**Six-axis robot arm for heavy handling**

**Who needs it and why**
- Foundries, machine-tending cells and pallet lines lift castings and stacked goods by crane today. They want a floor-standing six-axis arm to do it unattended.

**Work**
- Payload 200 kg, with its centre of gravity up to 100 mm ahead of the tool flange.
- Reach 2,500 mm, from the base's turning axis to the wrist centre.
- The arm turns at least ±140° on its base, and the tool at least ±270°.
- At least 45°/s on the three main axes and 80°/s on the three wrist axes.
- Repeatability ±0.3 mm at full load.

**Site and interfaces**
- The feet fit a floor plate 950 mm square. Cable plugs may overhang.
- At most 1,400 kg, without tool and cabinet.
- Indoors, in dust. Splashes reach the wrist, so IP54 there.
- Tool flange to ISO 9409-1-125-6-M10.
- Our existing cabinet stands apart. It takes three-phase 400 V, and holds the motor drives and the 24 V brake outputs.
- The customer's tool hoses run along the arm in 42 mm conduit, which may be pulled with 200 N.

**Safety**
- The arm holds its load when the power fails.
- A trapped person can be freed without mains power, one axis at a time.
- If a main axis overruns at full speed and full load, the arm stops mechanically and nothing breaks off. Worn or bent stop parts may be replaced.

**Business**
- 200 arms a year.
- Works cost at most €35,000 without the cabinet. Processes and suppliers are open.

**Design reasoning**

**What 200 kg at 2.5 m asks of each axis**

I start with the lengths. The shoulder stands 420 mm ahead of the waist axis and the lower arm is 850 mm long. The wrist centre lies 1,190 mm ahead of the elbow and 335 mm above it, which is 1,236 mm in a straight line. Together that is 2,506 mm. The 335 mm offset lifts the underside of the 300 mm roll ring level with the top of the 372 mm elbow hub. The flange is 294 mm beyond the wrist centre, so the load acts 394 mm beyond it.

At the elbow the payload asks 200 × 9.81 × (1.236 + 0.394) = 3.2 kN m. Forearm, wrist and housing bring that to about 4.4 kN m. At the shoulder, with the lower arm 85° forward, the payload asks 200 × 9.81 × 2.48 = 4.87 kN m. I estimate 3.8 for the links, so 8.7 kN m in all. The bend asks 200 × 9.81 × 0.394 = 0.77 kN m plus the wrist's own weight, and the roll asks the same when the wrist is bent square.

The waist lifts nothing but has the most inertia, about 3,000 kg m² by estimate. A peak of 12 kN m gives 4 rad/s², which reaches 63°/s in 0.3 s.

**Carrying the shoulder's 8.7 kN m**

I want one large motor for all three main axes, because the cost limit rewards few types. A 35 N m servo on a 236:1 reducer gives 35 × 236 × 0.8 = 6.6 kN m. Alone it fails. It would need 46 N m, and its 7 kN m reducer would be overloaded too.

A counterweight for 5 kN m at 0.8 m weighs 640 kg, which breaks the mass limit. A gas spring is compact but has to be checked and recharged. I choose coil springs. Two are nested in a barrel 816 mm behind the shoulder, and a rod pulls on a pin 274 mm from the shoulder axis. Their rates add up to about 56 N/mm, so the 263 mm stroke raises the pull from 4.2 to about 19 kN. At the forward limit the lever is 272 mm, which gives about 5 kN m. The motor keeps 3.7 of its 6.6 there, and at worst about 5.6, with the lower arm some 35° forward.

I also weigh a parallel link, with the elbow drive down at the shoulder. It takes 81 kg off the elbow, worth 81 × 9.81 × 0.85 = 0.68 kN m. That is under a tenth of the load, for two bars and their bearings. The elbow drive stays on its axis.

**Six drives from two motors**

Axes 1 to 3 use the 35 N m motor and axes 4 to 6 a 9.5 N m one, each with a brake and an absolute encoder. The reducers are bought cycloidal units whose main bearings are the joints' only bearings. Rated outputs, within what motor and reducer allow, are 4.9, 6.6, 4.9, 1.35, 1.2 and 0.8 kN m from waist to flange. The peaks are about 2.5 times that.

Waist and roll need a free centre for cables. Their reducers are hollow, with the motor beside them on a spur pair: 30 to 140 teeth, and 28 to 92. Each pinion has a seal land larger than its teeth, so it comes out through the seal with its motor.

Screws carry the torque by friction. At the shoulder, eighteen M12 at 121 mm and six M16 at 94 mm hold 18 × 8.2 × 0.121 + 6 × 15.2 × 0.094 = 26 kN m against a peak of 16.5. Round pilots centre every joint. The diamond pins only clock it.

**An open wrist on one cheek**

The lightest wrist has its motors behind the elbow and nested shafts through the forearm. The two motors I leave outboard weigh 17 kg and cost the elbow about 0.2 kN m. Nested shafts and bevel gears cost more than that is worth, so the price decides: each motor sits near its joint.

A fork would need a second cheek and bearing. I hang the wrist on one cheek, which leaves the other side open for motor and cables. The bend reducer's bearings must then take the overhang, and I have its supplier confirm the tilting moment.

In line with its reducer, the bend motor would stick far out beyond the cheek. I lay it across the forearm and drive by toothed belt, 24 to 32 teeth. At peak torque the motor gives 23 N m on a 30.6 mm pitch radius, a pull of 760 N against the 1,600 N that the belt bears.

**Iron low down, aluminium far out**

At 200 a year, sand casting needs only patterns and core boxes. Weldments would need cutting, fixtures and stress relief for each hollow link. Base, turntable, lower arm, elbow housing and the balancer's barrel, lid and spring plate are ductile iron. Forearm and wrist body are A356 in T6, because iron at the same walls weighs 2.6 times as much where the lever is longest. Walls are mostly 11 to 16 mm, and the base has a 32 mm ring under the waist reducer.

Gears are turned, hobbed and case-hardened. Pins, tubes, guide bush and tool flange are turned. Plates and brackets are laser-cut, so they need no tools.

The feet stand on the diagonals and span about 850 mm. Stretched out, the arm tips the base with about 8.7 + 692 × 9.81 × 0.42 / 1000 = 11.6 kN m. That is about 6.4 kN on the most loaded of eight M24 anchors when the arm points directly away from it, before dynamic loads.

**Ending an overrun**

The waist stop is a soft steel leg, 25 mm thick and 72 mm wide at its root. It bends at 235 × 25 × 72² / 4 / 85 = 90 kN. Over 45 mm that takes 4,000 J, against an estimated 1,830 J in the stretched arm. If the drive still pushes at its peak, 35 of the 45 mm are used. A bent leg is unscrewed and replaced.

Shoulder and elbow have cast dogs that meet lugs through polyurethane. I estimate 125 kN at the shoulder and 160 kN at the elbow, with up to 275 MPa in the elbow's dog.

**Twelve cables and a rescue**

Each motor has a power and an encoder cable. All twelve, with an earth lead, rise through an 80 mm bore at the waist. Eight loop past the shoulder and run inside the lower arm, and four go on through a 39 mm bore at the roll. They are gripped on both sides of every joint they cross, so no plug takes a loop's pull. Nothing crosses the flange axis. The customer's conduit has seven outside clamps.

For rescue, a separate 24 V battery plugs into the base, and each of six buttons frees one axis. The arm's weight must be taken first.

**Building and servicing it**

The order is base and waist reducer, turntable, shoulder drive, lower arm, balancer, elbow unit, then forearm with wrist. The springs are closed in under a press. A service screw in the barrel's back pushes the rod out while its eye is pinned. Harness, outer clamps, grease and zeroing come last. Each axis has two reamed holes that a gauge enters only at zero, or on the flange also a whole turn from it.

**Check against the brief**

- Payload: met on static torque at every axis, with the load 100 mm ahead of the flange. The elbow comes closest, at about 4.4 of 4.9 kN m. The tilting moments on the reducers' main bearings are still to be confirmed.
- Reach: met. The lower arm stops 5° short of level, so a forearm of 1,185 mm would leave 2,498 mm, which is 2 mm too little. At 1,190 mm it gives 420 + 847 + 1,236 = 2,503 mm.
- Turning: met, ±160° at the base (±140° asked) and ±360° at the tool (±270°).
- Speed: met, at least 52°/s on the main axes (45 asked) and 94°/s on the wrist (80), with every motor under 3,000 rpm.
- Repeatability: to be tested. The waist's spur pair alone has 0.24 mm of backlash, or 0.12 mm at the load.
- Floor plate: met, about 850 of 950 mm over the feet.
- Mass: met. I specify 1,200 of 1,400 kg, which is my latest estimate.
- IP54 at the wrist: to be tested. The belt cover first needs a gasket, which isn't in the model yet, and the motors and plugs there must be ordered to IP54.
- Dust at the base's boards: missed. The base is open to the floor, and its boards sit there. In this dust they need a gasketed box. Between the posts of the cable frames there are 136 mm for boards 110 mm wide. But the leads to both boards must enter the box ahead of those frames, which stand 130 mm behind the connector plate. That way in, and the box's depth over the battery holders, have to be worked out.
- Tool flange: met, with six M10 on a 125 mm circle.
- Cabinet: not shown. Two connectors fit the arm to it, but the buyer has yet to confirm that its drives read the encoders and give three motors 13 A and three 5 A, and its brake outputs 4.8 A.
- Conduit: 42 mm clamps are fitted; the 200 N pull is to be tested on their plastic bodies.
- Holding without power: missed at the bend, met at the other axes. The shoulder brake holds 50 × 236 = 11.8 kN m, more than the load even without springs, and the other brakes also exceed their loads. The bend's brake acts through the belt, so a torn belt would let the wrist drop. The reducer's input shaft needs its own 16 N m brake under a deeper belt cover. It would hold 16 × 121 / 1000 = 1.9 kN m, drop when a belt switch trips the bend's drive, and be lifted by the bend's rescue button along with the motor's. Its seat and shaft end have to be worked out, since the cover leaves the input pulley only 5 mm, and so has the way of its leads and the switch's through the roll.
- Rescue: to be tested. Each axis has its button, but how hard it is to push by hand through its reducer is not yet known. The loaded elbow asks 4.4 / 1.63 = 2.7 kN at the load, too much for hands, so a hand-worked hoist for 500 kg, on its own stand, comes with the battery and takes the weight before a button is pressed. An empty arm is strapped down as well, with a strap from the same kit, since at the forward limit its springs lift it with 5 − 3.8 = 1.2 kN m.
- Overrun: to be tested. The elbow's dog is the most stressed. At 275 MPa it would yield in EN-GJS-400-15, so a stronger iron or a thicker dog must be settled first. The waist stop's outer M16 screws take about 62 kN each in shear, which their class 12.9 bears. The wrist axes have no mechanical stops, so a roll overrun would wind up its cables. A monitored limit that cuts its drive is still to be designed.
- Volume: the processes suit 200 a year.
- Cost: not costed. Castings and bought drives must be quoted against the €35,000 before release. Two motor sizes, sand castings, laser-cut plates and motors at the wrist joints serve it.

The boards' box and the bend's second brake aren't in the model that follows, and both must be worked out before its release. Nor are the belt cover's gasket and the rescue battery, hoist and strap, which are yet to be specified.

design.py (build123d, millimetres) builds the pieces and their assembly, and ends with product, the parts list, where each made piece names the folder of its shop programs. Part 1 of 6:

FILE: design.py
"""Six-axis arm for 200 kg at 2500 mm, with a spring balancer and an open, one-sided wrist."""

import functools
import math
from typing import NamedTuple

from build123d import *


# ---------------------------------------------------------------- planes, patterns and records
def near(y, x=0, z=0):
    """A face toward -y, the lower arm's side. Its sketch axes are x and z."""
    return Plane((x, y, z), x_dir=(1, 0, 0), z_dir=(0, -1, 0))


def far(y, x=0, z=0):
    """A face toward +y, the motors' side. Its sketch axes are x and -z."""
    return Plane((x, y, z), x_dir=(1, 0, 0), z_dir=(0, 1, 0))


def rear(x, y=0, z=0):
    """A face toward +x. Its sketch axes are y and z."""
    return Plane((x, y, z), x_dir=(0, 1, 0), z_dir=(1, 0, 0))


def front(x, y=0, z=0):
    """A face toward -x. Its sketch axes are y and -z."""
    return Plane((x, y, z), x_dir=(0, 1, 0), z_dir=(-1, 0, 0))


def up(z, x=0, y=0):
    return Plane((x, y, z), x_dir=(1, 0, 0), z_dir=(0, 0, 1))


def down(z, x=0, y=0):
    return Plane((x, y, z), x_dir=(1, 0, 0), z_dir=(0, 0, -1))


def turned_by(plane, angle):
    return Plane(plane.location * Rot(0, 0, angle))


def radial(angle, r, y, sense, x=0, z=0):
    """The side of a dog or lug that stands at an angle about a joint along y; it faces the way of sense."""
    c, s = polar(1, angle)
    return Plane((x + r * c, y, z + r * s), x_dir=(0, 1, 0), z_dir=(-s * sense, 0, c * sense))


def rim(angle, r, y, x=0, z=0):
    """The outside of a drum that lies along y, at an angle round it."""
    c, s = polar(1, angle)
    return Plane((x + r * c, y, z + r * s), x_dir=(0, 1, 0), z_dir=(c, 0, s))


def around(angle, r, z):
    """The outside of an upright drum, at an angle round it."""
    c, s = polar(1, angle)
    return Plane((r * c, r * s, z), x_dir=(-s, c, 0), z_dir=(c, s, 0))


def polar(r, angle):
    return r * math.cos(math.radians(angle)), r * math.sin(math.radians(angle))


def ring(r, count, first=0):
    return [polar(r, first + 360 * k / count) for k in range(count)]


def clusters(r, spread, middles=(30, 150, 270)):
    """Groups of holes; on a reducer there is one over each of the carrier's three posts."""
    return [polar(r, middle + a) for middle in middles for a in spread]


def grid(us, vs):
    return [(u, v) for u in us for v in vs]


class Holes(NamedTuple):
    """Holes of one size that go in from a face. kind: through, counterbore, reamed, tapped or tapped through."""
    plane: Plane
    at: list
    d: float
    depth: float
    kind: str = "through"
    fine: float = 0

    @property
    def pitch(self):
        return self.fine or PITCHES[self.d]

    @property
    def drilled(self):
        """Depth of the tap drill's full diameter."""
        return self.tapped + (3 if self.kind == "tapped" else 2) * self.pitch

    @property
    def tapped(self):
        """How far the tap goes."""
        return self.depth + (0 if self.kind == "tapped" else 2) * self.pitch


class Seat(NamedTuple):
    """A machined round recess below a face. opening: what is open in its floor already; through, if that is all of it."""
    plane: Plane
    d: float
    depth: float
    opening: float = 0
    lead_in: float = 0.8


class Motor(NamedTuple):
    bought: str
    flange: float
    corners: float
    flange_t: float
    pilot: float
    bolt_r: float
    screw: int
    body: float
    body_l: float
    brake_l: float
    cap: float
    length: float
    shaft: float
    shaft_l: float
    key: tuple  # width, height, length, depth in the shaft
    end_screw: int
    plugs: tuple  # diameter and length of the power plug
    kg: float


class Reducer(NamedTuple):
    """A two-stage cycloidal unit. z = 0 is the face of the case's flange that is bolted down; the carrier looks along +z."""
    bought: str
    ratio: int
    flange_d: float
    flange_t: float
    body_d: float
    back: float
    top: float
    out: float
    carrier_d: float
    case_screw: int
    case_bolts: list
    carrier_bolts: dict
    crank_r: float
    sun_d: float
    centre_d: float
    case_dowel: tuple  # diameter, radius, angle
    carrier_dowel: tuple
    kg: float
    tube: float = 0


class Gears(NamedTuple):
    module: float
    pinion: int
    wheel: int
    pinion_w: float
    wheel_w: float
    land: tuple  # diameter and length; wider than the teeth, so that the pinion comes out through its seal with the motor
    neck: float
    length: float
    washer: tuple  # the bore that it seals, and its thickness
    pilot: float
    bolt_r: float
    screw: int
    web: float
    recess: float

    @property
    def centres(self):
        return self.module * (self.pinion + self.wheel) / 2


class Shell(NamedTuple):
    """A heavy-duty connector on the plate, with its hood, and the cable frame behind it."""
    at: tuple
    size: tuple
    cut: tuple
    screw_v: float
    gland: tuple  # thread and its length, hexagon and its height, height in all, bore

    @property
    def screws(self):
        return grid((-16, 16), (-self.screw_v, self.screw_v))


def dowel_hole(face, dowel, above=False):
    """A blind hole for half of a dowel, below a joint face that lies as the reducer does, or above it."""
    d, r, angle = dowel
    return Holes(Plane(face.location * Rot(180, 0, 0)) if above else face, [polar(r, -angle if above else angle)], d, d + DOWEL_SUNK, "reamed")


def zero_hole(face):
    """Each axis has one on either side of its seam; a two-pin gauge enters both only at the axis's zero."""
    return Holes(face, [(0, 0)], *ZERO_HOLE, "reamed")


# ---------------------------------------------------------------- axes
SHOULDER_X, SHOULDER_Z = -420, 675
ARM_L = 850
ELBOW_OFFSET, FOREARM_L = 335, 1190
FLANGE_Z = 294
LEAN, ELBOW_ANGLE, BEND_ANGLE, FLANGE_ANGLE = 28.5, -0.5, 32, 90
RANGES = {"waist": (-160, 160), "shoulder": (-85, 35), "elbow": (-80, 105), "roll": (-180, 180), "bend": (-95, 95), "flange": (-360, 360)}

SHOULDER = Pos(SHOULDER_X, 0, SHOULDER_Z)
ARM = SHOULDER * Rot(0, LEAN, 0)
ARM_TOP = ARM * Pos(0, 0, ARM_L)
ELBOW = ARM_TOP * Rot(0, ELBOW_ANGLE, 0)
FOREARM = ELBOW * Pos(-FOREARM_L, 0, ELBOW_OFFSET)
WRIST = FOREARM * Rot(0, BEND_ANGLE - 90, 0)

# ---------------------------------------------------------------- screws and fits
PITCHES = {3: 0.5, 4: 0.7, 5: 0.8, 6: 1, 8: 1.25, 10: 1.5, 12: 1.75, 16: 2, 24: 3}
CLEAR = {3: 3.4, 4: 4.5, 5: 5.5, 6: 6.6, 8: 9, 10: 11, 12: 13.5, 16: 17.5, 24: 26}
HEADS = {3: (5.5, 2.5), 4: (7, 3), 5: (8.5, 4), 6: (10, 5), 8: (13, 6), 10: (16, 8), 12: (18, 10), 16: (24, 14)}  # ISO 4762: diameter, key
COUNTERBORE = {6: 11, 8: 15, 10: 18, 12: 20, 16: 26}
PLAY = 0.04  # off the diameter of pilots and running pins; their seats are gauged and finished to H7
DOWEL_PLAY, DOWEL_LAND, DOWEL_FLANK = 0.1, 1 / 8, 30  # a dowel's diamond head: off its diameter; its lands' width, in diameters; its flanks' slope
DOWEL_PRESS, DOWEL_SUNK = 0.02, 0.5  # its shank (p6): over its diameter, and how far it ends below the link's face
ZERO_HOLE, WAIST_ZERO_AT, SHOULDER_ZERO_AT, ELBOW_ZERO_AT, FLANGE_ZERO_AT = (6, 8), 63, 35, -30, 180  # diameter and depth; degrees round the axes
WASHER_M12 = (13, 24, 2.5)  # ISO 7089, 300 HV: under the heads that bear on aluminium
BONDED_SEALS = {6: (6.7, 11, 1), 10: (10.7, 16, 1.5)}  # under the screws in the motors' shafts
PRESS = 0.06
CLAMP_W, CLAMP_H, CLAMP_T, CLAMP_BORE, CLAMP_SCREWS, CLAMP_GRIP = 80, 84, 34, 42, grid((-30, 30), (0,)), 45  # a conduit clamp
CABLE_CLAMP, CABLE_CLAMP_SCREWS = (36, 20, 24, 16), grid((-13, 13), (0,))  # for the flange motor's cables: width, length, height, height of the lanes' middle
TUBE_CLAMP, TUBE_CLAMP_SCREWS = (40, 24, 46, 32), grid((-14, 14), (0,))  # likewise, for all four cables in the forearm
POINT = 0.3  # a 118 degree drill's point, in diameters

# ---------------------------------------------------------------- bought drives
BIG_MOTOR = Motor("AC servo motor 180 frame 400 V 5.5 kW 35 N m, 3000 rpm at most, with 24 V brake of 50 N m, thermistor and 17-bit absolute encoder",
                  180, 233, 20, 114.3, 100, 12, 176, 255, 70, 164, 365, 35, 79, (10, 8, 50, 5), 10, (34, 50), 27)
WRIST_MOTOR = Motor("AC servo motor 130 frame 400 V 2 kW 9.5 N m, 3000 rpm at most, with 24 V brake of 12 N m, thermistor and 17-bit absolute encoder",
                    130, 165, 12, 110, 72.5, 8, 118, 140, 38, 84, 220, 22, 50, (6, 6, 32, 3.5), 6, (24, 42), 8.5)
SHAFT_SHOULDER, PILOT_L, PILOT_SEAT = 4, 4, 5.5
SOCKET_H, ENCODER_PLUG = 20, (20, 42)

SIX, TWO, THREE, PAIR = (-32.5, -19.5, -6.5, 6.5, 19.5, 32.5), (-10, 10), (-25, 0, 25), (-12, 12)
WAIST_MOTOR_AT, ROLL_MOTOR_AT = 62, 76  # degrees round their axes
WAIST_UNIT = Reducer("hollow cycloidal reducer 4900 N m 40:1 with centre gear and main bearings", 40, 560, 22, 470, 80, 62, 75, 430, 16, ring(258, 20),
                     {16: [polar(195, a) for a in (22, 105, 120, 135, 150, 215, 231, 247, 263, 279, 295, 311, 327, 343)]}, 120, 136, 132, (12, 258, 9), (12, 195, 3), 112, 90)
SHOULDER_UNIT = Reducer("cycloidal reducer 7000 N m 236:1 with input gear and main bearings", 236, 395, 28, 335, 62, 67, 80, 280, 12, ring(183, 18),
                        {12: clusters(121, SIX), 16: clusters(94, TWO)}, 73, 42, 54, (10, 183, 10), (12, 107, 30), 76)
ELBOW_UNIT = Reducer("cycloidal reducer 4900 N m 219:1 with input gear and main bearings", 219, 350, 24, 300, 60, 54, 67, 264, 10, ring(164, 18),
                     {12: clusters(115, SIX), 16: clusters(92, TWO)}, 69, 42, 54, (8, 164, 10), (12, 103, 30), 54)
ROLL_UNIT = Reducer("hollow cycloidal reducer 1500 N m 55:1 with centre gear and main bearings", 55, 298, 97, 200, 5, 97, 110, 240, 12,
                    clusters(135, (-14, 14), (0, 90, 180, 270)), {10: [polar(102, a) for a in (20, 42, 110, 160, 180, 200, 252, 300, 350)]}, 64, 80, 76, (10, 135, 135), (10, 102, 135), 28, 45)
BEND_UNIT = Reducer("cycloidal reducer 1250 N m 121:1 with pulley shaft and main bearings", 121, 212, 18, 174, 38, 31, 41, 148, 8, ring(98, 12),
                    {12: clusters(61, THREE)}, 38, 22, 38, (8, 98, 15), (10, 40, 30), 15)  # nine M12 grip to 4500 N m
FLANGE_UNIT = Reducer("cycloidal reducer 1000 N m 121:1 with input gear and main bearings", 121, 214, 44, 160, 29, 44, 50, 132, 8, ring(97.5, 12, 15),
                      {12: clusters(53, PAIR)}, 34, 20, 38, (8, 97.5, 0), (8, 32, 30), 14)  # six M12 grip to 2600 N m
ECCENTRIC, UNIT_COVER, HUB_PILOT = 1.5, 12, 5
WAIST_DRAIN, ROLL_DRAIN = (35, -62), (45, 14)  # ports at the closed backs of the hollow reducers: angle, z
DRAIN_PIPE, DRAIN_HOLE = (14, 88, 5), 18  # from the waist's port out through the base: across flats, length, bore
SEAL_PRESS, LIP_GRIP = (0.3, 0.45), 0.4  # ISO 6194: on an outside diameter to 120 and over, and on the lip's radius
WAIST_SEAL, BIG_SEAL, WRIST_SEAL, BELT_SEAL = (70, 90, 10), (50, 72, 8), (35, 52, 7), (25, 40, 7)
WAIST_TUBE_SEAL, ROLL_TUBE_SEAL = (90, 110, 12), (45, 62, 8)
WAIST_GEARS = Gears(2, 30, 140, 25, 20, (WAIST_SEAL[0], 20), 50, 90, (44.4, 5), 104, 59, 6, 8, 240)
ROLL_GEARS = Gears(1.5, 28, 92, 18, 15, (BIG_SEAL[0], 17), 35, 56, (30.4, 4.5), 55, 33, 5, 8, 110)
WAIST_HUB_UP, ROLL_HUB_UP = 7, 4  # from the carrier's face to the wheel
WASHER_CORD, WASHER_GROOVE = 1.5, (1.2, 2)  # the O-ring on a pinion's washer, which shuts the keyway; depth and width of its groove
BACKLASH = 0.06  # of the module, off each gear

# ---------------------------------------------------------------- base
BASE_H, BASE_SKIRT, BASE_R, BASE_TOP_R = 230, 12, 340, 300
BASE_WALL, BASE_RING_T = 12, 32
FOOT = [(290, 92), (484, 104), (548, 54)]  # half outline: along the diagonal, across
FOOT_H, FOOT_ROOT_H, FOOT_PAD, FOOT_DRAFT = 60, 92, 355, 3
FOOT_RIB = [(290, 60), (440, 60), (322, 148), (290, 148)]
FOOT_RIB_T, FOOT_HOLLOW = 26, (296, 418, 78, 52)  # from, to, half width, height
ANCHORS = [(sx * a, sy * b) for sx in (1, -1) for sy in (1, -1) for a, b in ((365, 270), (270, 365))]
ANCHOR_SPOT, ANCHOR_SEAT_Z = 46, 54
FORK_L, FORK_Y, FORK_Z, FORK_WALL = 226, (240, 425), (74, 196), 11
FORK_REACH = 240  # the pockets run on through the drum
BOX_X, BOX_W, BOX_Z, BOX_WALL = 435, 280, (22, 196), 15
BOX_RIM, BOX_THIN = 26, 10  # the wall is that thick only in the rim that takes the plate's screws: the rim's depth, and the wall behind it
BASE_LUG_X, BASE_LUG_W, BASE_LUG_Z, BASE_SLOT = (-332, -291), 116, (134, 244), (46, 20)  # slot: width and depth
BASE_LUG_FLANK = 18.5  # it is dovetailed by what the waist lacks of a half turn when they touch, so that the stop's buffers meet it square
FOOT_HOLE = (12, 470)  # one between each foot's anchors, for pinning the base once it is lined up: diameter, radius
BOX_MID = sum(BOX_Z) / 2
PLATE_T = 6
PLATE_SCREWS = grid((-132.5, -44, 44, 132.5), (-79.5, 79.5))
BASE_SEATS = [Seat(up(BASE_H), WAIST_UNIT.body_d, BASE_RING_T, WAIST_UNIT.body_d)]
BASE_HOLES = {
    "anchor seats": Holes(up(FOOT_ROOT_H), ANCHORS, ANCHOR_SPOT, FOOT_ROOT_H - ANCHOR_SEAT_Z, "counterbore"),
    "anchors": Holes(up(ANCHOR_SEAT_Z), ANCHORS, CLEAR[24], ANCHOR_SEAT_Z),
    "feet": Holes(up(FOOT_H + 6), ring(FOOT_HOLE[1], 4, 45), FOOT_HOLE[0], FOOT_H + 6),
    "reducer": Holes(up(BASE_H), WAIST_UNIT.case_bolts, 16, BASE_RING_T, "tapped through"),
    "connector plate": Holes(rear(BOX_X, 0, BOX_MID), PLATE_SCREWS, 6, 15, "tapped"),
    "lug": Holes(front(BASE_LUG_X[0] + BASE_SLOT[1], 0, 180), [(0, 0)], 12, 26, "tapped through"),  # for a user's own stop block; blanked
    "dowel": dowel_hole(up(BASE_H), WAIST_UNIT.case_dowel),
    "floor dowels": Holes(down(0), ring(500, 2, 45), 20, 25, "reamed"),
    "zero": zero_hole(around(WAIST_ZERO_AT, 304.5, 212)),
    "drain": Holes(around(WAIST_DRAIN[0], 314, BASE_H + WAIST_DRAIN[1]), [(0, 0)], DRAIN_HOLE, 20),
    "earth": Holes(down(BASE_H - BASE_RING_T), [polar(256, 9)], 6, 12, "tapped"),  # masked
}

# ---------------------------------------------------------------- turntable
RING_R, RING_Z, DRUM_R, DRUM_WALL = 325, (250, 283), 290, 16
NOTCHES, NOTCH_W, NOTCH_H = 20, 36, 21
RING_POCKET = (30, 17, 16)  # the ring is cored from below between its notches: width, height, and the wall outside
DECK_Z, DECK_T = (335, 365), 18
DECK = [(-350, 90), (-350, -90), (-238, -178), (-188, -285), (-188, -300), (290, -300), (290, 130, 60), (150, 292, 60), (-110, 292, 80), (-238, 178)]
DECK_RIB, DECK_RIB_Y, RIB_T = [(-349, 335), (-316, 280), (-270, 280), (-270, 335)], (-80, 0, 80), 18
CARRIER_Z, CARRIER_BOSS_R, CARRIER_SEAT = BASE_H + WAIST_UNIT.out, (168, 224), 8
HOUSING_R, HOUSING_Y, HOUSING_WALL, HOUSING_BACK = 220, (-98, 60), 16, 20
MOTOR_BOSS_R, MOTOR_BOSS_Y, MOTOR_WALL = 124, 115, 30
SHOULDER_UNIT_Y = -45
PEDESTAL, PEDESTAL_Y = [(-305, 360), (-152, 360), (-152, 560), (-250, 700), (-490, 470)], (-14, 34)
# The pedestal's front strut and its first rib share one foot, which stands back from the deck's nose and is wider than their heads.
STRUT = [(-324, DECK_Z[1]), (-505, 478), (-463, 478), (-291, 380, 14), (-291, 520), (-273, 520), (-273, DECK_Z[1])]
STRUT_FRONT, STRUT_EDGE = [(-84, DECK_Z[1]), (84, DECK_Z[1]), (42, 520), (-68, 520)], 5  # y, z
STRUT_BLEND = 7  # all round the foot
PEDESTAL_RIB_X, PEDESTAL_RIB_Y = -218, (-76, 58)
STOP_LUG, STOP_LUG_Y, STOP_BUFFER_R = [(205, 0), (284, 0), (284, 36), (258, 62), (205, 76)], (-68, -2), 254  # along and behind its face
FRONT_LUG_AT = 224  # degrees round the shoulder
REAR_LUG_AT, REAR_LUG_TOP = 66, 251  # behind the lower arm; the casting stands on its flat top to be milled
TRUNNION_X, TRUNNION_BOSS, TRUNNION_D, BALANCER_Y = 396, 82, 40, -145
CHEEK_T, CHEEK_GAP, CHEEK_TOP, CHEEK_WEB, BOSS_H = 36, 278, 765, 13, 3
NEAR_CHEEK_Y = BALANCER_Y - CHEEK_GAP / 2 - CHEEK_T
FAR_CHEEK_Y = BALANCER_Y + CHEEK_GAP / 2 + CHEEK_T
CHEEK_REAR = [(290, DECK_Z[0]), (548, CHEEK_TOP, 88)]
NEAR_CHEEK = [(-188, DECK_Z[0]), *CHEEK_REAR, (186, CHEEK_TOP, 80), (122, 522, 150), (-188, 518, 112)]
NEAR_CHEEK_POCKET = [(-150, 385, 15), (280, 385, 15), (375, 545, 15), (285, 640, 30), (285, 735, 15), (212, 735, 45), (146, 494, 170), (-150, 492, 70)]
FAR_CHEEK = [(-330, CHEEK_TOP), (-330, 540), (205, 540, 70), (205, DECK_Z[0]), *CHEEK_REAR]
FAR_CHEEK_POCKET = [(-180, 570, 15), (235, 570, 90), (235, 395, 10), (290, 395, 10), (378, 545, 15), (285, 640, 30), (285, 735, 15), (-180, 735, 15)]
LIFTING_BOSS, CHEEK_BOSS = (150, 36, 24), (298, 648, 34)  # x, diameter, height; x, z, diameter
PEDESTAL_POCKET, PEDESTAL_WEB = [(-318, 372, 12), (-180, 372, 12), (-180, 560, 12), (-260, 600), (-420, 475)], 18
WAIST_MOTOR_Z = CARRIER_Z + WAIST_HUB_UP + WAIST_GEARS.length + SHAFT_SHOULDER
WAIST_MOTOR_FACE = turned_by(up(WAIST_MOTOR_Z, *polar(WAIST_GEARS.centres, WAIST_MOTOR_AT)), WAIST_MOTOR_AT + 90)
SHOULDER_MOTOR_FACE = far(MOTOR_BOSS_Y, SHOULDER_X, SHOULDER_Z)
# The waist's stop hangs behind the ring. Its leg bends at 90 kN, which is 29 kN m or 2.4 times the drive's peak, and can take 4000 J in 45 mm.
# Stretched out with 200 kg at full speed the robot brings 1830 J: that takes 20 mm, or 35 with the drive at its peak. A bent stop is replaced
WAIST_STOP_FACE, WAIST_STOP_PAD, WAIST_STOP_T = rear(309, 0, 334), (204, 60), 25
WAIST_STOP_HEAD, WAIST_STOP_SCREWS = (200, 56), grid((-76, -30, 30, 76), (0,))
WAIST_STOP_LEG, WAIST_STOP_ROOT = (50, 131), 72  # the leg's width at its foot and its length below the screws; its width under the head
WAIST_BUFFER = (25, 36, 25, 8, 10)  # width, height, length, stud and its length
WAIST_STOP_HOLES = [Holes(up(WAIST_STOP_T), WAIST_STOP_SCREWS, CLEAR[16], WAIST_STOP_T),
                    *[Holes(face(side * WAIST_STOP_LEG[0] / 2, WAIST_BUFFER[1] / 2 - WAIST_STOP_LEG[1], WAIST_STOP_T / 2), [(0, 0)], 8, 12, "tapped") for face, side in ((front, -1), (rear, 1))]]
CHEEK_PADS = {"front": (-38, 487, 56, 68), "rear": (310, 428, 44, 70)}  # x, z, width, height
FRONT_BRACKET_SCREWS, REAR_BRACKET_SCREWS = grid((-10, 12), (-24, 24)), grid((3,), (-24, 24))
CAP_D, CAP_T, CAP_BOSS, CAP_SCREWS = 156, 12, (66, 12), ring(66, 4)
CABLE_PLATE_FACE = turned_by(up(DECK_Z[1]), WAIST_MOTOR_AT)
POSTS, POST_H = [(-100, 25), (-100, -25), (12, 84), (12, -84)], 22
PAD_Y = NEAR_CHEEK_Y - BOSS_H


def motor_seats(face, motor, seal, wall):
    """Pilot, seal bore and shaft passage behind a motor's flange."""
    passage = seal[0] + 6
    return [Seat(face, motor.pilot, PILOT_SEAT), Seat(face.offset(-PILOT_SEAT), seal[1], seal[2] + 0.5),
            Seat(face.offset(-PILOT_SEAT - seal[2] - 0.5), passage, wall - PILOT_SEAT - seal[2] - 0.5, passage, 0)]


def motor_holes(face, motor):
    return Holes(face, ring(motor.bolt_r, 4, 45), motor.screw, 1.5 * motor.screw if motor.screw > 8 else 16, "tapped")


TURNTABLE_SEATS = {
    "under": [Seat(down(CARRIER_Z - CARRIER_SEAT), WAIST_UNIT.carrier_d, CARRIER_SEAT, 2 * CARRIER_BOSS_R[0]),
              Seat(down(DECK_Z[1] - DECK_T), WAIST_UNIT.tube, DECK_T, WAIST_UNIT.tube)],
    "top": motor_seats(WAIST_MOTOR_FACE, BIG_MOTOR, WAIST_SEAL, MOTOR_WALL + 1),
    "near": [Seat(near(HOUSING_Y[0], SHOULDER_X, SHOULDER_Z), SHOULDER_UNIT.flange_d + 5, SHOULDER_UNIT_Y - HOUSING_Y[0], SHOULDER_UNIT.body_d - 8),
             Seat(near(SHOULDER_UNIT_Y, SHOULDER_X, SHOULDER_Z), SHOULDER_UNIT.body_d, 36, SHOULDER_UNIT.body_d),
             Seat(near(PAD_Y, TRUNNION_X, SHOULDER_Z), TRUNNION_D, CHEEK_T + BOSS_H, TRUNNION_D)],
    "far": [*motor_seats(SHOULDER_MOTOR_FACE, BIG_MOTOR, BIG_SEAL, MOTOR_WALL),
            Seat(far(FAR_CHEEK_Y + BOSS_H, TRUNNION_X, SHOULDER_Z), TRUNNION_D, CHEEK_T + BOSS_H, TRUNNION_D)],
}
TURNTABLE_HOLES = {
    "carrier heads": Holes(up(DECK_Z[1]), WAIST_UNIT.carrier_bolts[16], COUNTERBORE[16], 18, "counterbore"),
    "carrier": Holes(up(DECK_Z[1] - 18), WAIST_UNIT.carrier_bolts[16], CLEAR[16], DECK_Z[1] - 18 - CARRIER_Z),
    "waist motor": motor_holes(WAIST_MOTOR_FACE, BIG_MOTOR),
    "shoulder motor": motor_holes(SHOULDER_MOTOR_FACE, BIG_MOTOR),
    "reducer": Holes(near(SHOULDER_UNIT_Y, SHOULDER_X, SHOULDER_Z), SHOULDER_UNIT.case_bolts, 12, 21, "tapped"),
    "near cap": Holes(near(PAD_Y, TRUNNION_X, SHOULDER_Z), CAP_SCREWS, 10, 22, "tapped"),
    "far cap": Holes(far(FAR_CHEEK_Y + BOSS_H, TRUNNION_X, SHOULDER_Z), CAP_SCREWS, 10, 22, "tapped"),
    "front bracket": Holes(near(PAD_Y, *CHEEK_PADS["front"][:2]), FRONT_BRACKET_SCREWS, 8, CHEEK_WEB + BOSS_H, "tapped through"),
    "rear bracket": Holes(near(PAD_Y, *CHEEK_PADS["rear"][:2]), REAR_BRACKET_SCREWS, 8, 15, "tapped"),
    "posts": Holes(CABLE_PLATE_FACE, POSTS, 6, 10, "tapped"),
    "front buffer": Holes(radial(FRONT_LUG_AT, STOP_BUFFER_R, sum(STOP_LUG_Y) / 2, -1, SHOULDER_X, SHOULDER_Z), [(0, 0)], 8, 18, "tapped"),
    "rear buffer": Holes(radial(REAR_LUG_AT, STOP_BUFFER_R, sum(STOP_LUG_Y) / 2, 1, SHOULDER_X, SHOULDER_Z), [(0, 0)], 8, 18, "tapped"),
    "waist stop": Holes(WAIST_STOP_FACE, WAIST_STOP_SCREWS, 16, 24, "tapped"),
    "waist dowel": dowel_hole(up(CARRIER_Z), WAIST_UNIT.carrier_dowel, True),
    "shoulder dowel": dowel_hole(near(SHOULDER_UNIT_Y, SHOULDER_X, SHOULDER_Z), SHOULDER_UNIT.case_dowel),
    "waist zero": zero_hole(around(WAIST_ZERO_AT, RING_R, 264)),
    "shoulder zero": zero_hole(rim(SHOULDER_ZERO_AT, HOUSING_R, -85, SHOULDER_X, SHOULDER_Z)),
    "waist grease": Holes(up(DECK_Z[1]), [(60, -110), (-70, -135)], 10, DECK_T, "tapped through", 1),
    "shoulder drain": Holes(far(HOUSING_Y[1], SHOULDER_X, SHOULDER_Z), [(0, 170)], 10, HOUSING_BACK, "tapped through", 1),
    "shoulder grease": Holes(rim(120, HOUSING_R, 14, SHOULDER_X, SHOULDER_Z), [(0, 0)], 10, HOUSING_WALL + 1, "tapped through", 1),
    "harness clamp": Holes(far(HOUSING_Y[1], SHOULDER_X + 169, SHOULDER_Z), CLAMP_SCREWS, 6, 13, "tapped"),
}

# ---------------------------------------------------------------- lower arm: origin on the shoulder axis, z to the elbow
ARM_Y, ARM_WALL, ARM_SPREAD, ARM_EDGE = (-228, -125), 11, 8, 12
HUB_R, TOP_HUB_R, ARM_FRONT_R, ARM_BACK_R = 214, 162, 750, 4100
HUB_Y, TOP_HUB_Y, HUB_ROOM_Y, WEB_Y = -100, -98, -116, -162
HUB_ROOM, TOP_HUB_ROOM = 400, 308
RECESS, TOP_RECESS, FLOOR_D, TOP_FLOOR_D, FLOOR_STEP = 382, 278, 340, 254, 4
HUB_PAD, HUB_PAD_H, HUB_GROOVE = [(74, -34, 8), (104, -88, 8), (160, -88), (160, 88), (104, 88, 8), (74, 34, 8)], 3, (304, 22, 20)  # groove: inner diameter, depth, and the blend of its inner wall
PIN_AT, LOBE_R, LOBE_Y = (272, -34), 58, -165
LOBE = [(120, -150), (232, -70, 70), (282, -91), (318, 1), (196, 92, 45), (150, 150)]
PIN_CAP_D, PIN_CAP_T, PIN_CAP_R = 96, 10, 38
PIN_CAP_SCREWS = ring(PIN_CAP_R, 4)
ARM_WINDOWS, ARM_WINDOW = [(45, 330), (60, 515)], (130, 84)  # core prints and cable ways
GROMMET, GROMMET_T, GROMMET_BORE, GROMMET_SCREWS = (116, 160), 14, 42, grid((-48, 48), (-70, 70))  # over each window
ARM_EARTH = (138, 515)  # beside the upper window
# The stop pad sits astride the shoulder's dog, which runs right through it and backs the whole of either buffer; the screws only keep the pad on.
# At rest on a stop with 200 kg that is 15 kN. An overrun at full speed ends after 31 mm at 125 kN, with 170 MPa in the dog's neck.
SHOULDER_DOG_AT, SHOULDER_DOG_Y, DOG_EDGE = 120, (-66, -15), 6  # y from its neck to its end
SHOULDER_DOG_R, SHOULDER_DOG_HALF = (228, 283), (36, 20)  # radii, and its half width at each
# The neck spreads to a foot, which is tied to the hub. One flank stands on the arm's front wall, and the other on a rib across the hollow
SHOULDER_DOG_FOOT, SHOULDER_DOG_TIE = [(228, -75), (272, -55), (272, -6), (228, 50)], 205
SHOULDER_DOG_RIB = [(185, -92), (268, -56, 6), (268, -36, 6), (190, -68)]
SECTOR_R, SECTOR_HALF, SECTOR_T, SECTOR_SCREWS = (234, 298), 15, 40, grid((0,), (-11, 11))
SECTOR_SLEEVE, SECTOR_WASHER = (6.4, 10, 6), (6.4, 18, 1.6)  # bore, outside, length; the washer is ISO 7093
SECTOR_HOLE = 9.7  # the pad grips its sleeves
ELBOW_DOG_W, ELBOW_DOG_R, ELBOW_DOG_Y = 44, (196, 250), -30
# The elbow's dog has a gusset on either side, which ends short of the lugs. Its foot is tied to the hub, and stands on a rib across the hollow
ELBOW_DOG_SPREAD, ELBOW_GUSSET, ELBOW_DOG_RIB = 130, (24, -78), (16, 70)  # width at the inner wall; thickness and end; thickness, and width at the outer wall
ELBOW_DOG_FOOT, ELBOW_DOG_FOOT_H = (136, 88), 5
ARM_CLAMPS = [(-8, 246), (-10, 640)]
ARM_EYE_BOSS = (391, -180, 46)  # z, y, diameter
CLAMP_PLATE, CLAMP_PLATE_T, CLAMP_PLATE_SCREWS, CLAMP_AT = (176, 36), 6, [(25, 0), (75, 0)], -45
HUB_BRACKET_Z, HUB_BRACKET_SCREWS = 910, grid((-11, 11), (0,))
TOP_HUB_PAD_IN, HUB_BRACKET_PAD = 5, (72, 48)  # the elbow hub's pads stand so much further in
SECTOR_FACE = turned_by(far(SHOULDER_DOG_Y[1] - SECTOR_T), -SHOULDER_DOG_AT)
SHOULDER_DOG = [(SHOULDER_DOG_R[k], side * SHOULDER_DOG_HALF[k]) for k, side in ((0, -1), (1, -1), (1, 1), (0, 1))]
ELBOW_DOG_MID = sum(ELBOW_DOG_R) / 2
ARM_SEATS = {
    "outer": [Seat(near(WEB_Y - FLOOR_STEP), FLOOR_D, FLOOR_STEP, 0, 0), Seat(near(WEB_Y - FLOOR_STEP, 0, ARM_L), TOP_FLOOR_D, FLOOR_STEP, 0, 0),
              Seat(near(ARM_Y[0] - BOSS_H, *PIN_AT), TRUNNION_D, LOBE_Y - ARM_Y[0] + BOSS_H, TRUNNION_D)],
    "inner": [Seat(far(HUB_ROOM_Y), SHOULDER_UNIT.carrier_d, HUB_ROOM_Y - ARM_Y[1]), Seat(far(HUB_ROOM_Y, 0, ARM_L), ELBOW_UNIT.carrier_d, HUB_ROOM_Y - ARM_Y[1])],
}
ARM_WEB = ARM_Y[1] - WEB_Y
ARM_HOLES = {
    **{f"shoulder M{m}": Holes(near(WEB_Y), at, CLEAR[m], ARM_WEB) for m, at in SHOULDER_UNIT.carrier_bolts.items()},
    **{f"elbow M{m}": Holes(near(WEB_Y, 0, ARM_L), at, CLEAR[m], ARM_WEB) for m, at in ELBOW_UNIT.carrier_bolts.items()},
    "grease": Holes(near(WEB_Y), [(0, 0), (0, ARM_L)], 10, ARM_WEB, "tapped through", 1),
    "pin cap": Holes(near(ARM_Y[0] - BOSS_H, *PIN_AT), PIN_CAP_SCREWS, 8, 19, "tapped"),
    "clamp plates": Holes(near(ARM_Y[0] - BOSS_H), [(x + u, z) for x, z in ARM_CLAMPS for u, _ in CLAMP_PLATE_SCREWS], 8, ARM_WALL + BOSS_H, "tapped through"),
    "hub bracket": Holes(near(WEB_Y, 0, HUB_BRACKET_Z), HUB_BRACKET_SCREWS, 8, 15, "tapped"),
    "grommets": Holes(far(ARM_Y[1]), [(x + u, v - z) for x, z in ARM_WINDOWS for u, v in GROMMET_SCREWS], 6, ARM_WALL, "tapped through"),
    "earth": Holes(far(ARM_Y[1], *ARM_EARTH), [(0, 0)], 6, ARM_WALL, "tapped through"),
    "sector": Holes(rim(SHOULDER_DOG_AT, SHOULDER_DOG_R[1], SHOULDER_DOG_Y[1] - SECTOR_T / 2), SECTOR_SCREWS, 6, 15, "tapped"),
    "front buffer": Holes(front(-ELBOW_DOG_W / 2, -52, ARM_L - ELBOW_DOG_MID), [(0, 0)], 8, 16, "tapped"),
    "rear buffer": Holes(rear(ELBOW_DOG_W / 2, -52, ARM_L - ELBOW_DOG_MID), [(0, 0)], 8, 16, "tapped"),
    "lifting eye": Holes(front(-102, ARM_EYE_BOSS[1], ARM_EYE_BOSS[0]), [(0, 0)], 12, 30, "tapped through"),
    "shoulder dowel": dowel_hole(near(ARM_Y[1]), SHOULDER_UNIT.carrier_dowel, True),
    "elbow dowel": dowel_hole(near(ARM_Y[1], 0, ARM_L), ELBOW_UNIT.carrier_dowel, True),
    "shoulder zero": zero_hole(rim(SHOULDER_ZERO_AT, HUB_R + ARM_SPREAD, -112)),
    "elbow zero": zero_hole(rim(ELBOW_ZERO_AT, TOP_HUB_R + ARM_SPREAD, -112, 0, ARM_L)),
}

# ---------------------------------------------------------------- elbow housing: origin on the elbow axis, -x along the forearm
ELBOW_R, ELBOW_Y, ELBOW_UNIT_Y, ELBOW_MOTOR_Y, ELBOW_WALL = 186, (-75, 116), -58, 93, 13
ELBOW_MOTOR_WELL, ROLL_RING_GROOVE = 270, (124, 139, 46)  # groove: radii, depth
ROLL_UNIT_X, ROLL_RING_X, ROLL_RING_R, ROLL_CAVITY_X = -300, (-198, -128), 150, -166
ELBOW_NECK = [(-186, 0), (0, 0), (163, 90), (88, 225), (-76, 225, 80), (-140, 260), (-196, 260)]  # its far wall sweeps up into the roll reducer's ring
ELBOW_NECK_ROOM = [(-128, 160), (160, 110), (160, 300), (-128, 300)]
ELBOW_SIDE = [(-140, 100), (163, 90), (62, 275, 200), (-4, 442, 60), (-46, 470), (-58, 522), (-82, 522), (-108, 476), (-124, 476), (-134, 522), (-158, 522), (-190, 455), (-190, 300), (-140, 260)]
ELBOW_POCKETS, ELBOW_POCKET = (-22, 48), (46, 84, 128, 36)  # y; width, height, z, depth
ELBOW_LUG, ELBOW_LUG_Y, ELBOW_REAR_LUG_AT = [(-180, 18), (-250, 18), (-250, 52), (-196, 78), (-180, 78)], (-74, -16), 30
ELBOW_REAR_LUG = [(176, 0), (258, 0), (258, 24), (176, 60)]  # along and behind its face, which backs the whole buffer
ELBOW_HEEL_X = 216  # the flat on the rear lug, on which the casting stands to be milled
ELBOW_CLAMP, ELBOW_CLAMP_BOSS = (-105, -151, 366), (50, 30, 96)  # the plate's middle; the boss along x, y, z
ELBOW_PAD = (10, 196, 88, 40)  # x, z, width, height
ROLL_AXIS = rear(0, 0, ELBOW_OFFSET)
ROLL_MOTOR_Y, ROLL_MOTOR_UP = polar(ROLL_GEARS.centres, ROLL_MOTOR_AT)
ROLL_MOTOR_FACE = turned_by(rear(ROLL_RING_X[1], ROLL_MOTOR_Y, ELBOW_OFFSET + ROLL_MOTOR_UP), ROLL_MOTOR_AT - 90)
ELBOW_MOTOR_FACE, ELBOW_MOTOR_TURN = far(ELBOW_MOTOR_Y), 90  # its sockets look up, to the harness clamp
ROLL_CARRIER_X = ROLL_UNIT_X + ROLL_UNIT.out
ROLL_CAVITY_R = ROLL_GEARS.module * (ROLL_GEARS.wheel + 2) / 2 + 6
ROLL_MOTOR_WALL, ROLL_PINION_ROOM, ROLL_HEADS = 26, 48, 16  # two of the carrier's screws lie under the motor's pilot
ELBOW_SEATS = {
    "near": [Seat(near(ELBOW_Y[0]), ELBOW_UNIT.flange_d + 4, ELBOW_UNIT_Y - ELBOW_Y[0], ELBOW_UNIT.body_d - 8),
             Seat(near(ELBOW_UNIT_Y), ELBOW_UNIT.body_d, 32, ELBOW_UNIT.body_d)],
    "far": motor_seats(ELBOW_MOTOR_FACE, BIG_MOTOR, BIG_SEAL, MOTOR_WALL),
    "front": [Seat(front(ROLL_RING_X[0], 0, ELBOW_OFFSET), ROLL_UNIT.carrier_d, ROLL_CARRIER_X - ROLL_RING_X[0], 2 * ROLL_CAVITY_R),
              Seat(front(ROLL_CAVITY_X, 0, ELBOW_OFFSET), ROLL_UNIT.tube, ROLL_RING_X[1] - ROLL_CAVITY_X, ROLL_UNIT.tube),
              Seat(front(ROLL_CARRIER_X, ROLL_MOTOR_Y, ELBOW_OFFSET + ROLL_MOTOR_UP), ROLL_PINION_ROOM, ROLL_RING_X[1] - ROLL_MOTOR_WALL - ROLL_CARRIER_X, ROLL_PINION_ROOM, 0)],
    "rear": motor_seats(ROLL_MOTOR_FACE, WRIST_MOTOR, BIG_SEAL, ROLL_MOTOR_WALL),
}
ELBOW_HOLES = {
    "reducer": Holes(near(ELBOW_UNIT_Y), ELBOW_UNIT.case_bolts, 10, 19, "tapped"),
    "elbow motor": motor_holes(ELBOW_MOTOR_FACE, BIG_MOTOR),
    "carrier heads": Holes(ROLL_AXIS.offset(ROLL_RING_X[1]), ROLL_UNIT.carrier_bolts[10], COUNTERBORE[10], ROLL_HEADS, "counterbore"),
    "carrier": Holes(ROLL_AXIS.offset(ROLL_RING_X[1] - ROLL_HEADS), ROLL_UNIT.carrier_bolts[10], CLEAR[10], ROLL_RING_X[1] - ROLL_HEADS - ROLL_CARRIER_X),
    "roll motor": motor_holes(ROLL_MOTOR_FACE, WRIST_MOTOR),
    "clamp plate": Holes(turned_by(near(ELBOW_CLAMP[1], ELBOW_CLAMP[0], ELBOW_CLAMP[2]), -90), CLAMP_PLATE_SCREWS, 8, 16, "tapped"),
    "harness clamp": Holes(far(ELBOW_Y[1] + BOSS_H, *ELBOW_PAD[:2]), CLAMP_SCREWS, 6, 13, "tapped"),
    "elbow grease": Holes(far(ELBOW_MOTOR_Y, 0, -110), [(0, 0)], 10, MOTOR_WALL, "tapped through", 1),
    "roll grease": Holes(ROLL_AXIS.offset(ROLL_RING_X[1]), [(-10, -58), (55, -25)], 10, ROLL_RING_X[1] - ROLL_CAVITY_X, "tapped through", 1),
    "elbow dowel": dowel_hole(near(ELBOW_UNIT_Y), ELBOW_UNIT.case_dowel),
    "roll dowel": dowel_hole(ROLL_AXIS.offset(ROLL_CARRIER_X), ROLL_UNIT.carrier_dowel, True),
    "elbow zero": zero_hole(rim(ELBOW_ZERO_AT, ELBOW_R, -40)),
    "roll zero": zero_hole(far(ROLL_RING_R, -142, ELBOW_OFFSET)),
}

# ---------------------------------------------------------------- forearm: origin at the wrist centre, x toward the elbow
ROOT_X, ROOT_R, ROOT_T = FOREARM_L + ROLL_UNIT_X, 149, 42
TUBE, TUBE_WALL = [(365, 102), (470, 96), (535, 89), (600, 85), (680, 88), (745, 98), (800, 117), (848, 148)], 12  # x, radius
TUBE_BLEND = 16  # the tube runs on into the head with its full wall, and is blended into it all round
HEAD_L, HEAD_R, HEAD_Y, HEAD_DRAFT, CHEEK_Y = 340, 115, (-100, 225), 1, 100
SCOOP = [(136, CHEEK_Y, 12), (150, 66, 18), (272, 16, 110), (318, HEAD_Y[0], 45)]  # x, y
POCKET_X, POCKET_R, POCKET_FLOOR, RIM_BLEND = 155, 95, 164, 4
BELT_ROOM_R, BELT_FLOOR, COVER_T = 96, 186, 6
CHEEK_POCKET = (116, 143, 114, 8)  # from this radius to this x, down to this y; its corners' radius
CHEEK_FACED, ROOT_POCKET, INSPECTION_PROUD = 120, 26, 2.5  # the cheek is faced up to this x; the root screws' pockets; how far the plug in the cheek stands out
ROOT_SEAT = (80, 4, 161)  # the root screws' seats are back-faced with a disc cutter: its diameter and width, and how far from the axis it stops
ROOT_SEAT_FACE, ROOT_SEATS = rear(ROOT_X - ROOT_T), [polar(ROOT_SEAT[2], math.degrees(math.atan2(v, u))) for u, v in ROLL_UNIT.case_bolts]
BEND_UNIT_Y, BEND_MOTOR_Y = 135, 160
BELT_PITCH, BELT_W, BELT_TEETH, MOTOR_TEETH, INPUT_TEETH, BELT_CENTRES = 8, 25, 85, 24, 32, 227.77  # it pulls 760 N at the peak torque and bears 1600
BELT_LINE, PULLEY_Y, PULLEY_W, PULLEY_WALL = 0.686, 188, 32, 4
BELT_TAKE_UP, MOTOR_SLOT, SLOT_SEAT = 2.5, 10, (20, 1.5)  # the bend motor slides so far each way; its slots' width; width and depth of their spot faces
BEND_MOTOR_SCREWS, BEND_MOTOR_PAD = ring(WRIST_MOTOR.bolt_r, 4, 45), (126, 161)  # pad: across flats and corners
COVER_R, COVER_SCREW_R = 111, 104
COVER_SCREWS = [(x + u, v) for x, middle in ((0, 180), (HEAD_L, 0)) for u, v in clusters(COVER_SCREW_R, (-90, -30, 30, 90), (middle,))] + grid((HEAD_L / 2,), (-COVER_SCREW_R, COVER_SCREW_R))
FOREARM_CLAMP, FOREARM_CLAMP_BOSS = (478, -106, 58), (40, 60, 92)
TUBE_CLAMP_FACE, TUBE_CLAMP_BOSS = turned_by(near(56, 520), -90), (48, 28, 39)  # the boss runs through the tube's wall
POCKET_CLAMP_FACE, POCKET_CLAMP_BOSS = turned_by(near(-4, 330, -72), -90), (54, 22, 24)
BEND_MOTOR_FACE, SLOT_FACE = near(BEND_MOTOR_Y, BELT_CENTRES), far(BELT_FLOOR, BELT_CENTRES)
BEND_MOTOR_BORE = WRIST_MOTOR.pilot + 2 * BELT_TAKE_UP + 1
FOREARM_SEATS = {
    "near": [Seat(near(CHEEK_Y), BEND_UNIT.flange_d + 3, BEND_UNIT_Y - CHEEK_Y, BEND_UNIT.body_d - 6),
             Seat(near(BEND_UNIT_Y), BEND_UNIT.body_d, BEND_UNIT.back + 2)],
    "far": [Seat(far(BELT_FLOOR), BELT_SEAL[1], BELT_SEAL[2] + 0.5), Seat(far(BELT_FLOOR - BELT_SEAL[2] - 0.5), 30, 3.5, 30, 0),
            Seat(SLOT_FACE, BEND_MOTOR_BORE, BELT_FLOOR - BEND_MOTOR_Y + 4, BEND_MOTOR_BORE, 0)],
    "root": [Seat(rear(ROOT_X), ROLL_UNIT.body_d, ROLL_UNIT.back + 1, 180)],
}

FOREARM_HOLES = {
    "root": Holes(rear(ROOT_X), ROLL_UNIT.case_bolts, CLEAR[12], ROOT_T),
    "reducer": Holes(near(BEND_UNIT_Y), BEND_UNIT.case_bolts, 8, 20, "tapped"),
    "drain": Holes(rim(120, HEAD_R - 3, BEND_UNIT_Y + BEND_UNIT.back + 1), [(0, 0)], 10, HEAD_R - 3 - BEND_UNIT.body_d / 2, "tapped through", 1),
    "inspection": Holes(rim(230, HEAD_R - 2, 120), [(0, 0)], 10, HEAD_R - 1 - (BEND_UNIT.flange_d + 3) / 2, "tapped through", 1),  # into the dry recess round the reducer
    "cover": Holes(far(HEAD_Y[1]), COVER_SCREWS, 5, 13, "tapped"),
    "clamp plate": Holes(turned_by(near(FOREARM_CLAMP[1], FOREARM_CLAMP[0], FOREARM_CLAMP[2]), -90), CLAMP_PLATE_SCREWS, 8, 16, "tapped"),
    "tube clamp": Holes(Plane(TUBE_CLAMP_FACE.offset(-TUBE_CLAMP_BOSS[2]).location * Rot(180, 0, 0)), TUBE_CLAMP_SCREWS, CLEAR[5], TUBE_CLAMP_BOSS[2]),
    "pocket clamp": Holes(POCKET_CLAMP_FACE, CABLE_CLAMP_SCREWS, 4, 13, "tapped"),
    "roll dowel": dowel_hole(rear(ROOT_X), ROLL_UNIT.case_dowel),
    "bend dowel": dowel_hole(near(BEND_UNIT_Y), BEND_UNIT.case_dowel),
    "roll zero": zero_hole(far(ROOT_R, ROOT_X - ROOT_T / 2)),
    "bend zero": zero_hole(rim(90, HEAD_R - 2.5, 168)),
}

# ---------------------------------------------------------------- wrist: origin at the wrist centre, z to the flange
SHELL_R, SHELL_Y, SHELL_TOP, SHELL_WALL, SHELL_CORNERS = 120, (-120, 95), 136, 16, (86, 48)
WRIST_HUB_Y, BEND_HEADS = 98, 6  # the hub's turned face; depth of the carrier screws' seats
NECK_R, NECK_Z, NECK_BORE, WRIST_FLOOR = 107, (162, 212), 176, 72
MOUTH = [(-130, 104), (-96, 98, 40), (-20, 22, 300), (WRIST_FLOOR, -56, 12), (WRIST_FLOOR, -130), (-130, -130)]  # y, z
MOUTH_BLEND = 5
ADAPTER_T, ADAPTER_FLOOR, FLANGE_MOTOR_Z, GREASE_WAY_Z = 8, 28, 160, 180
NECK_PLUG_L = 30  # it passes the neck and seals in the adapter
FLANGE_UNIT_Z = NECK_Z[1] + ADAPTER_T
BEND_CARRIER_Y = BEND_UNIT_Y - BEND_UNIT.out
WRIST_PAD = (26, 128, 76, 40)  # x, z, width, height
WRIST_BRACKET_SCREWS = grid((-26, 26), (-4,))
BEND_FILLER = (315, 84, 45)  # drilled through the heel: angle, y, and the radius at which it opens into the reducer
WRIST_CLAMP_FACE, WRIST_CLAMP_BOSS = turned_by(near(50, -80, -29), 180), (42, 22, 26)
# The two slotted plates mark the side on which the flange's gauge goes, and show that the reducer's case stands true to the neck.
ZERO_PLATE, ZERO_PLATE_T, ZERO_SLOT, ZERO_PLATE_SCREWS = (22, 12), 2, (2, 7), grid((-6.5, 6.5), (0,))
NECK_ZERO_FACE, CASE_ZERO_FACE, ZERO_PAD = front(-NECK_R - 0.5, 0, 203), front(1 - FLANGE_UNIT.flange_d / 2, 0, 10), (26, 15)
WRIST_SEATS = {
    "neck": [Seat(up(NECK_Z[1]), NECK_BORE, NECK_Z[1] - SHELL_TOP + 7, NECK_BORE)],
    "hub": [Seat(far(WRIST_HUB_Y), BEND_UNIT.carrier_d, WRIST_HUB_Y - BEND_CARRIER_Y)],
}
WRIST_HOLES = {
    "carrier heads": Holes(near(WRIST_FLOOR - 1), BEND_UNIT.carrier_bolts[12], WASHER_M12[1] + 1, BEND_HEADS + 1, "counterbore"),
    "carrier": Holes(near(WRIST_FLOOR + BEND_HEADS), BEND_UNIT.carrier_bolts[12], CLEAR[12], BEND_CARRIER_Y - WRIST_FLOOR - BEND_HEADS),
    "reducer": Holes(up(NECK_Z[1]), FLANGE_UNIT.case_bolts, 8, 20, "tapped"),
    "bracket": Holes(near(SHELL_Y[0] - BOSS_H, *WRIST_PAD[:2]), WRIST_BRACKET_SCREWS, 6, 11, "tapped"),
    "grease": Holes(rim(BEND_FILLER[0], SHELL_R - 0.5, BEND_FILLER[1]), [(0, 0)], 10, 10, "tapped", 1),
    "grease way": Holes(rim(BEND_FILLER[0], SHELL_R - 0.5, BEND_FILLER[1]), [(0, 0)], 8, SHELL_R - BEND_FILLER[2]),
    "grease mouth": Holes(far(BEND_CARRIER_Y), [polar(BEND_FILLER[2] + 4, -BEND_FILLER[0])], 6, BEND_CARRIER_Y - BEND_FILLER[1]),
    "cable clamp": Holes(WRIST_CLAMP_FACE, CABLE_CLAMP_SCREWS, 4, 13, "tapped"),
    "bend dowel": dowel_hole(near(BEND_CARRIER_Y), BEND_UNIT.carrier_dowel, True),
    "flange dowel": dowel_hole(up(NECK_Z[1]), FLANGE_UNIT.case_dowel),
    "bend zero": zero_hole(rear(SHELL_R, 36)),
    "zero plate": Holes(NECK_ZERO_FACE, ZERO_PLATE_SCREWS, 3, 8, "tapped"),
    "flange grease": Holes(front(-NECK_R, 0, GREASE_WAY_Z), [(0, 0)], CLEAR[10], NECK_R - NECK_BORE / 2 + 1),
}
TOOL_D, TOOL_RIM, TOOL_HEADS = 160, 4, 14  # the outside is the spigot of ISO 9409-1-125-6-M10
TOOL_T = FLANGE_Z - FLANGE_UNIT_Z - FLANGE_UNIT.out
TOOL_RECESS, TOOL_BOLT_R = (80, 8), 62.5  # ISO 9409-1-125-6-M10
TOOL_HOLES = {
    "carrier heads": Holes(up(TOOL_T), FLANGE_UNIT.carrier_bolts[12], 19, TOOL_HEADS, "counterbore"),
    "carrier": Holes(up(TOOL_T - TOOL_HEADS), FLANGE_UNIT.carrier_bolts[12], CLEAR[12], TOOL_T - TOOL_HEADS),
    "carrier dowel": dowel_hole(up(0), FLANGE_UNIT.carrier_dowel, True),
    "zero": zero_hole(around(FLANGE_ZERO_AT + FLANGE_ANGLE, TOOL_D / 2, TOOL_T / 2)),
    "tool": Holes(up(TOOL_T), ring(TOOL_BOLT_R, 6), 10, 14, "tapped"),
    "dowel": Holes(up(TOOL_T), [polar(TOOL_BOLT_R, 90)], 10, 12, "reamed"),
    "plug": Holes(up(TOOL_T - TOOL_RECESS[1]), [(0, 0)], 20, TOOL_T - TOOL_RECESS[1], "tapped through", 1.5),
}
GREASE_WAY = front(-NECK_BORE / 2, 0, GREASE_WAY_Z - FLANGE_MOTOR_Z)
ADAPTER_HOLES = {
    "reducer": Holes(up(FLANGE_UNIT_Z - FLANGE_MOTOR_Z), FLANGE_UNIT.case_bolts, CLEAR[8], ADAPTER_T),
    "motor": motor_holes(down(0), WRIST_MOTOR),
    "dowel": dowel_hole(up(FLANGE_UNIT_Z - FLANGE_MOTOR_Z), FLANGE_UNIT.case_dowel),
    "grease plug": Holes(GREASE_WAY, [(0, 0)], 10, 14, "tapped", 1),
    "grease way": Holes(GREASE_WAY, [(0, 0)], 6, NECK_BORE / 2 - 19),
}

# ---------------------------------------------------------------- balancer: origin on the trunnions, z to the eye
BARREL_D, BARREL_WALL, BARREL_Z = 235, 8.5, (-346, 378)
BARREL_CORE, BARREL_BORE, BARREL_BORED_TO = 212, BARREL_D - 2 * BARREL_WALL, -312  # as cast, and as bored for the spring plate to run in
LID, LID_CORNERS, LID_T = 240, 296, 22
LID_SPIGOT = (BARREL_BORE - 0.1, 4)  # it centres the guide on that bore
LID_SCREWS = clusters(130, (-9, 9), (45, 135, 225, 315))
BARREL_BOSS_D, BARREL_BOSS_Y, BUSH_D, TRUNNION_BUSH_L, EYE_W = 84, 133, 44, 20, 36
BARREL_LUG = (55, 70, 64, 134)  # z, length, width, height above the axis
# Outside, wire, active coils, free length. Together they pull 4.2 to 19 kN, at 580 MPa at most; neither is longer than 5.25 mean diameters, so neither can buckle
SPRINGS = [(210, 23, 12, 736), (156, 17, 16, 724)]
JACK_BOSS, JACK_THREAD = (52, 22), 20  # on the barrel's back: a service screw in it pushes the rod out and holds it, to pin or unpin the eye
SPRING_STEP, SPRING_PLATE_T, ROD_D, ROD_THREAD = 8, 12, 40, 24
GUIDE_D, GUIDE_FLANGE, GUIDE_L, GUIDE_SCREWS = 56, (136, 10), 52, ring(56, 4)
# The rod is borne at both ends, like a piston's, and needs no grease: by a PTFE-lined bush behind a wiper in the guide, and by a PTFE strip round the spring plate.
# Each carries under 600 N, which is under 0.5 MPa at 0.25 m/s
GUIDE_LINER, ROD_WIPER = (ROD_D, BUSH_D, 50), (ROD_D, 50, 7)  # ISO 3547 and ISO 6195: bore, outside, length
WIPER_GRIP = 0.7  # on its lip's radius
GUIDE_STRIP, SPRING_PLATE_D = (6.3, 1.5), BARREL_BORE - 1.2  # width and thickness
EYE_R, EYE_NECK, ROD_L, ROD_ENDS = 42, 80, 730, (64, 34)  # rod from shoulder to shoulder; its thread lengths at plate and eye
ROD_SEAT, ROD_LEAD_IN = 4, (1.2, 4)  # the rod is let into the plate, which centres it; the cone on which the wiper goes on
PIN = (ARM * Pos(PIN_AT[0], BALANCER_Y, PIN_AT[1])).position
TRUNNION = Vector(TRUNNION_X, BALANCER_Y, SHOULDER_Z)
EYE_Z = (PIN - TRUNNION).length
BALANCER = Plane(TRUNNION, x_dir=Vector(0, 1, 0).cross(PIN - TRUNNION), z_dir=PIN - TRUNNION).location
SPRING_PLATE_Z = EYE_Z - EYE_NECK - ROD_L + ROD_SEAT - 3 * SPRING_STEP  # where the outer spring bears
BARREL_BORING = [(BARREL_BORE / 2, BARREL_BORED_TO), (BARREL_BORE / 2, BARREL_Z[1] - 1.5), (BARREL_BORE / 2 + 1, BARREL_Z[1])]
BARREL_SEATS = [Seat(face, BUSH_D, TRUNNION_BUSH_L + 0.5) for face in (near(-BARREL_BOSS_Y), far(BARREL_BOSS_Y))]
BARREL_HOLES = {"lid": Holes(up(BARREL_Z[1]), LID_SCREWS, 10, LID_T, "tapped through"),
                "jack": Holes(down(BARREL_Z[0] - JACK_BOSS[1]), [(0, 0)], JACK_THREAD, JACK_BOSS[1] + BARREL_WALL, "tapped through", 1.5)}
SPRING_HUB_R = 42
SPRING_PILOTS = [*[outside / 2 - wire - 1 for outside, wire, *_ in SPRINGS], SPRING_HUB_R]
SPRING_PLATE_VENTS = Holes(up(2 * SPRING_STEP), ring(51, 4, 45), 12, 2 * SPRING_STEP + SPRING_PLATE_T)  # the air passes the plate through these
LID_SEATS = [Seat(up(LID_T), GUIDE_D, LID_T + LID_SPIGOT[1] + 2 * SPRING_STEP, GUIDE_D)]
LID_HOLES = {"barrel": Holes(up(LID_T), LID_SCREWS, CLEAR[10], LID_T), "guide": Holes(up(LID_T), GUIDE_SCREWS, 8, 18, "tapped")}

# ---------------------------------------------------------------- clamps, brackets and electrics
SHEET_T, WRIST_SHEET_T = 6, 4  # each is bent to an inside radius of its thickness
FRONT_BRACKET = dict(foot=(-26, 40), width=68, rise=62, top=58, wing=-66, holes=FRONT_BRACKET_SCREWS)
HUB_BRACKET = dict(foot=(-16, 28), width=68, rise=80, top=46, wing=36, holes=[(v, u) for u, v in HUB_BRACKET_SCREWS])
REAR_BRACKET = dict(foot=(-20, 116), width=76, leg=-44)
WRIST_BRACKET = dict(foot=(-18, 30), width=76, leg=66)
AIR_FITTING, TOOL_SOCKET = (14, 1, 17, 22, 20), (16, 1.5, 19, 16, 14)  # thread, pitch, across flats, length before and behind the panel
WRIST_PORTS = [(24, 22, AIR_FITTING), (24, -22, AIR_FITTING), (48, 0, TOOL_SOCKET)]  # out from the foot, across
CABLE_PLATE, CABLE_PLATE_HOLE = [(-114, -44, 20), (-20, -98, 20), (62, -98, 20), (62, 98, 20), (-20, 98, 20), (-114, 44, 20)], 64
HARNESS_CLAMP, HARNESS_CLAMP_SCREWS = (118, 34), ring(46, 4, 45)
SHELLS = [Shell((88, 0), (47, 140, 92), (35, 112), 65, (40, 9, 45, 8.6, 36, 28)),  # power: size 24B, gland M40 x 1.5
          Shell((-88, 15), (44, 100, 92), (34, 66), 41.5, (32, 8, 36, 7.4, 31, 21))]  # signals: size 10B, gland M32 x 1.5
FRAME_W, FRAME_T, FRAME_POST_L, FRAME_LANES = 58, 17, 130, grid((-9, 9), (-21, 0, 21))  # strain relief behind each connector
ARM_EARTH_LANE, BASE_EARTH_LANE = (15, -10.5), (15, 10.5)
POWER_CABLES, ENCODER_CABLE, EARTH_LEAD = (12, 12, 12, 9, 9, 9), 6, 4  # diameters
# Each motor has a power cable and an encoder cable; each keeps its lane across the bundle
LANES = {"waist": ((20, 12), (22, -1)), "shoulder": ((-20, -12), (-22, 1)), "elbow": ((0, 14), (12, 0)),
         "roll": ((0, -13), (-12, 0)), "bend": ((4, 4), (-4, 4)), "flange": ((-4, -4), (4, -4))}
EARTH_LANE, INSERT_SQUEEZE = (11, -10), 0.4
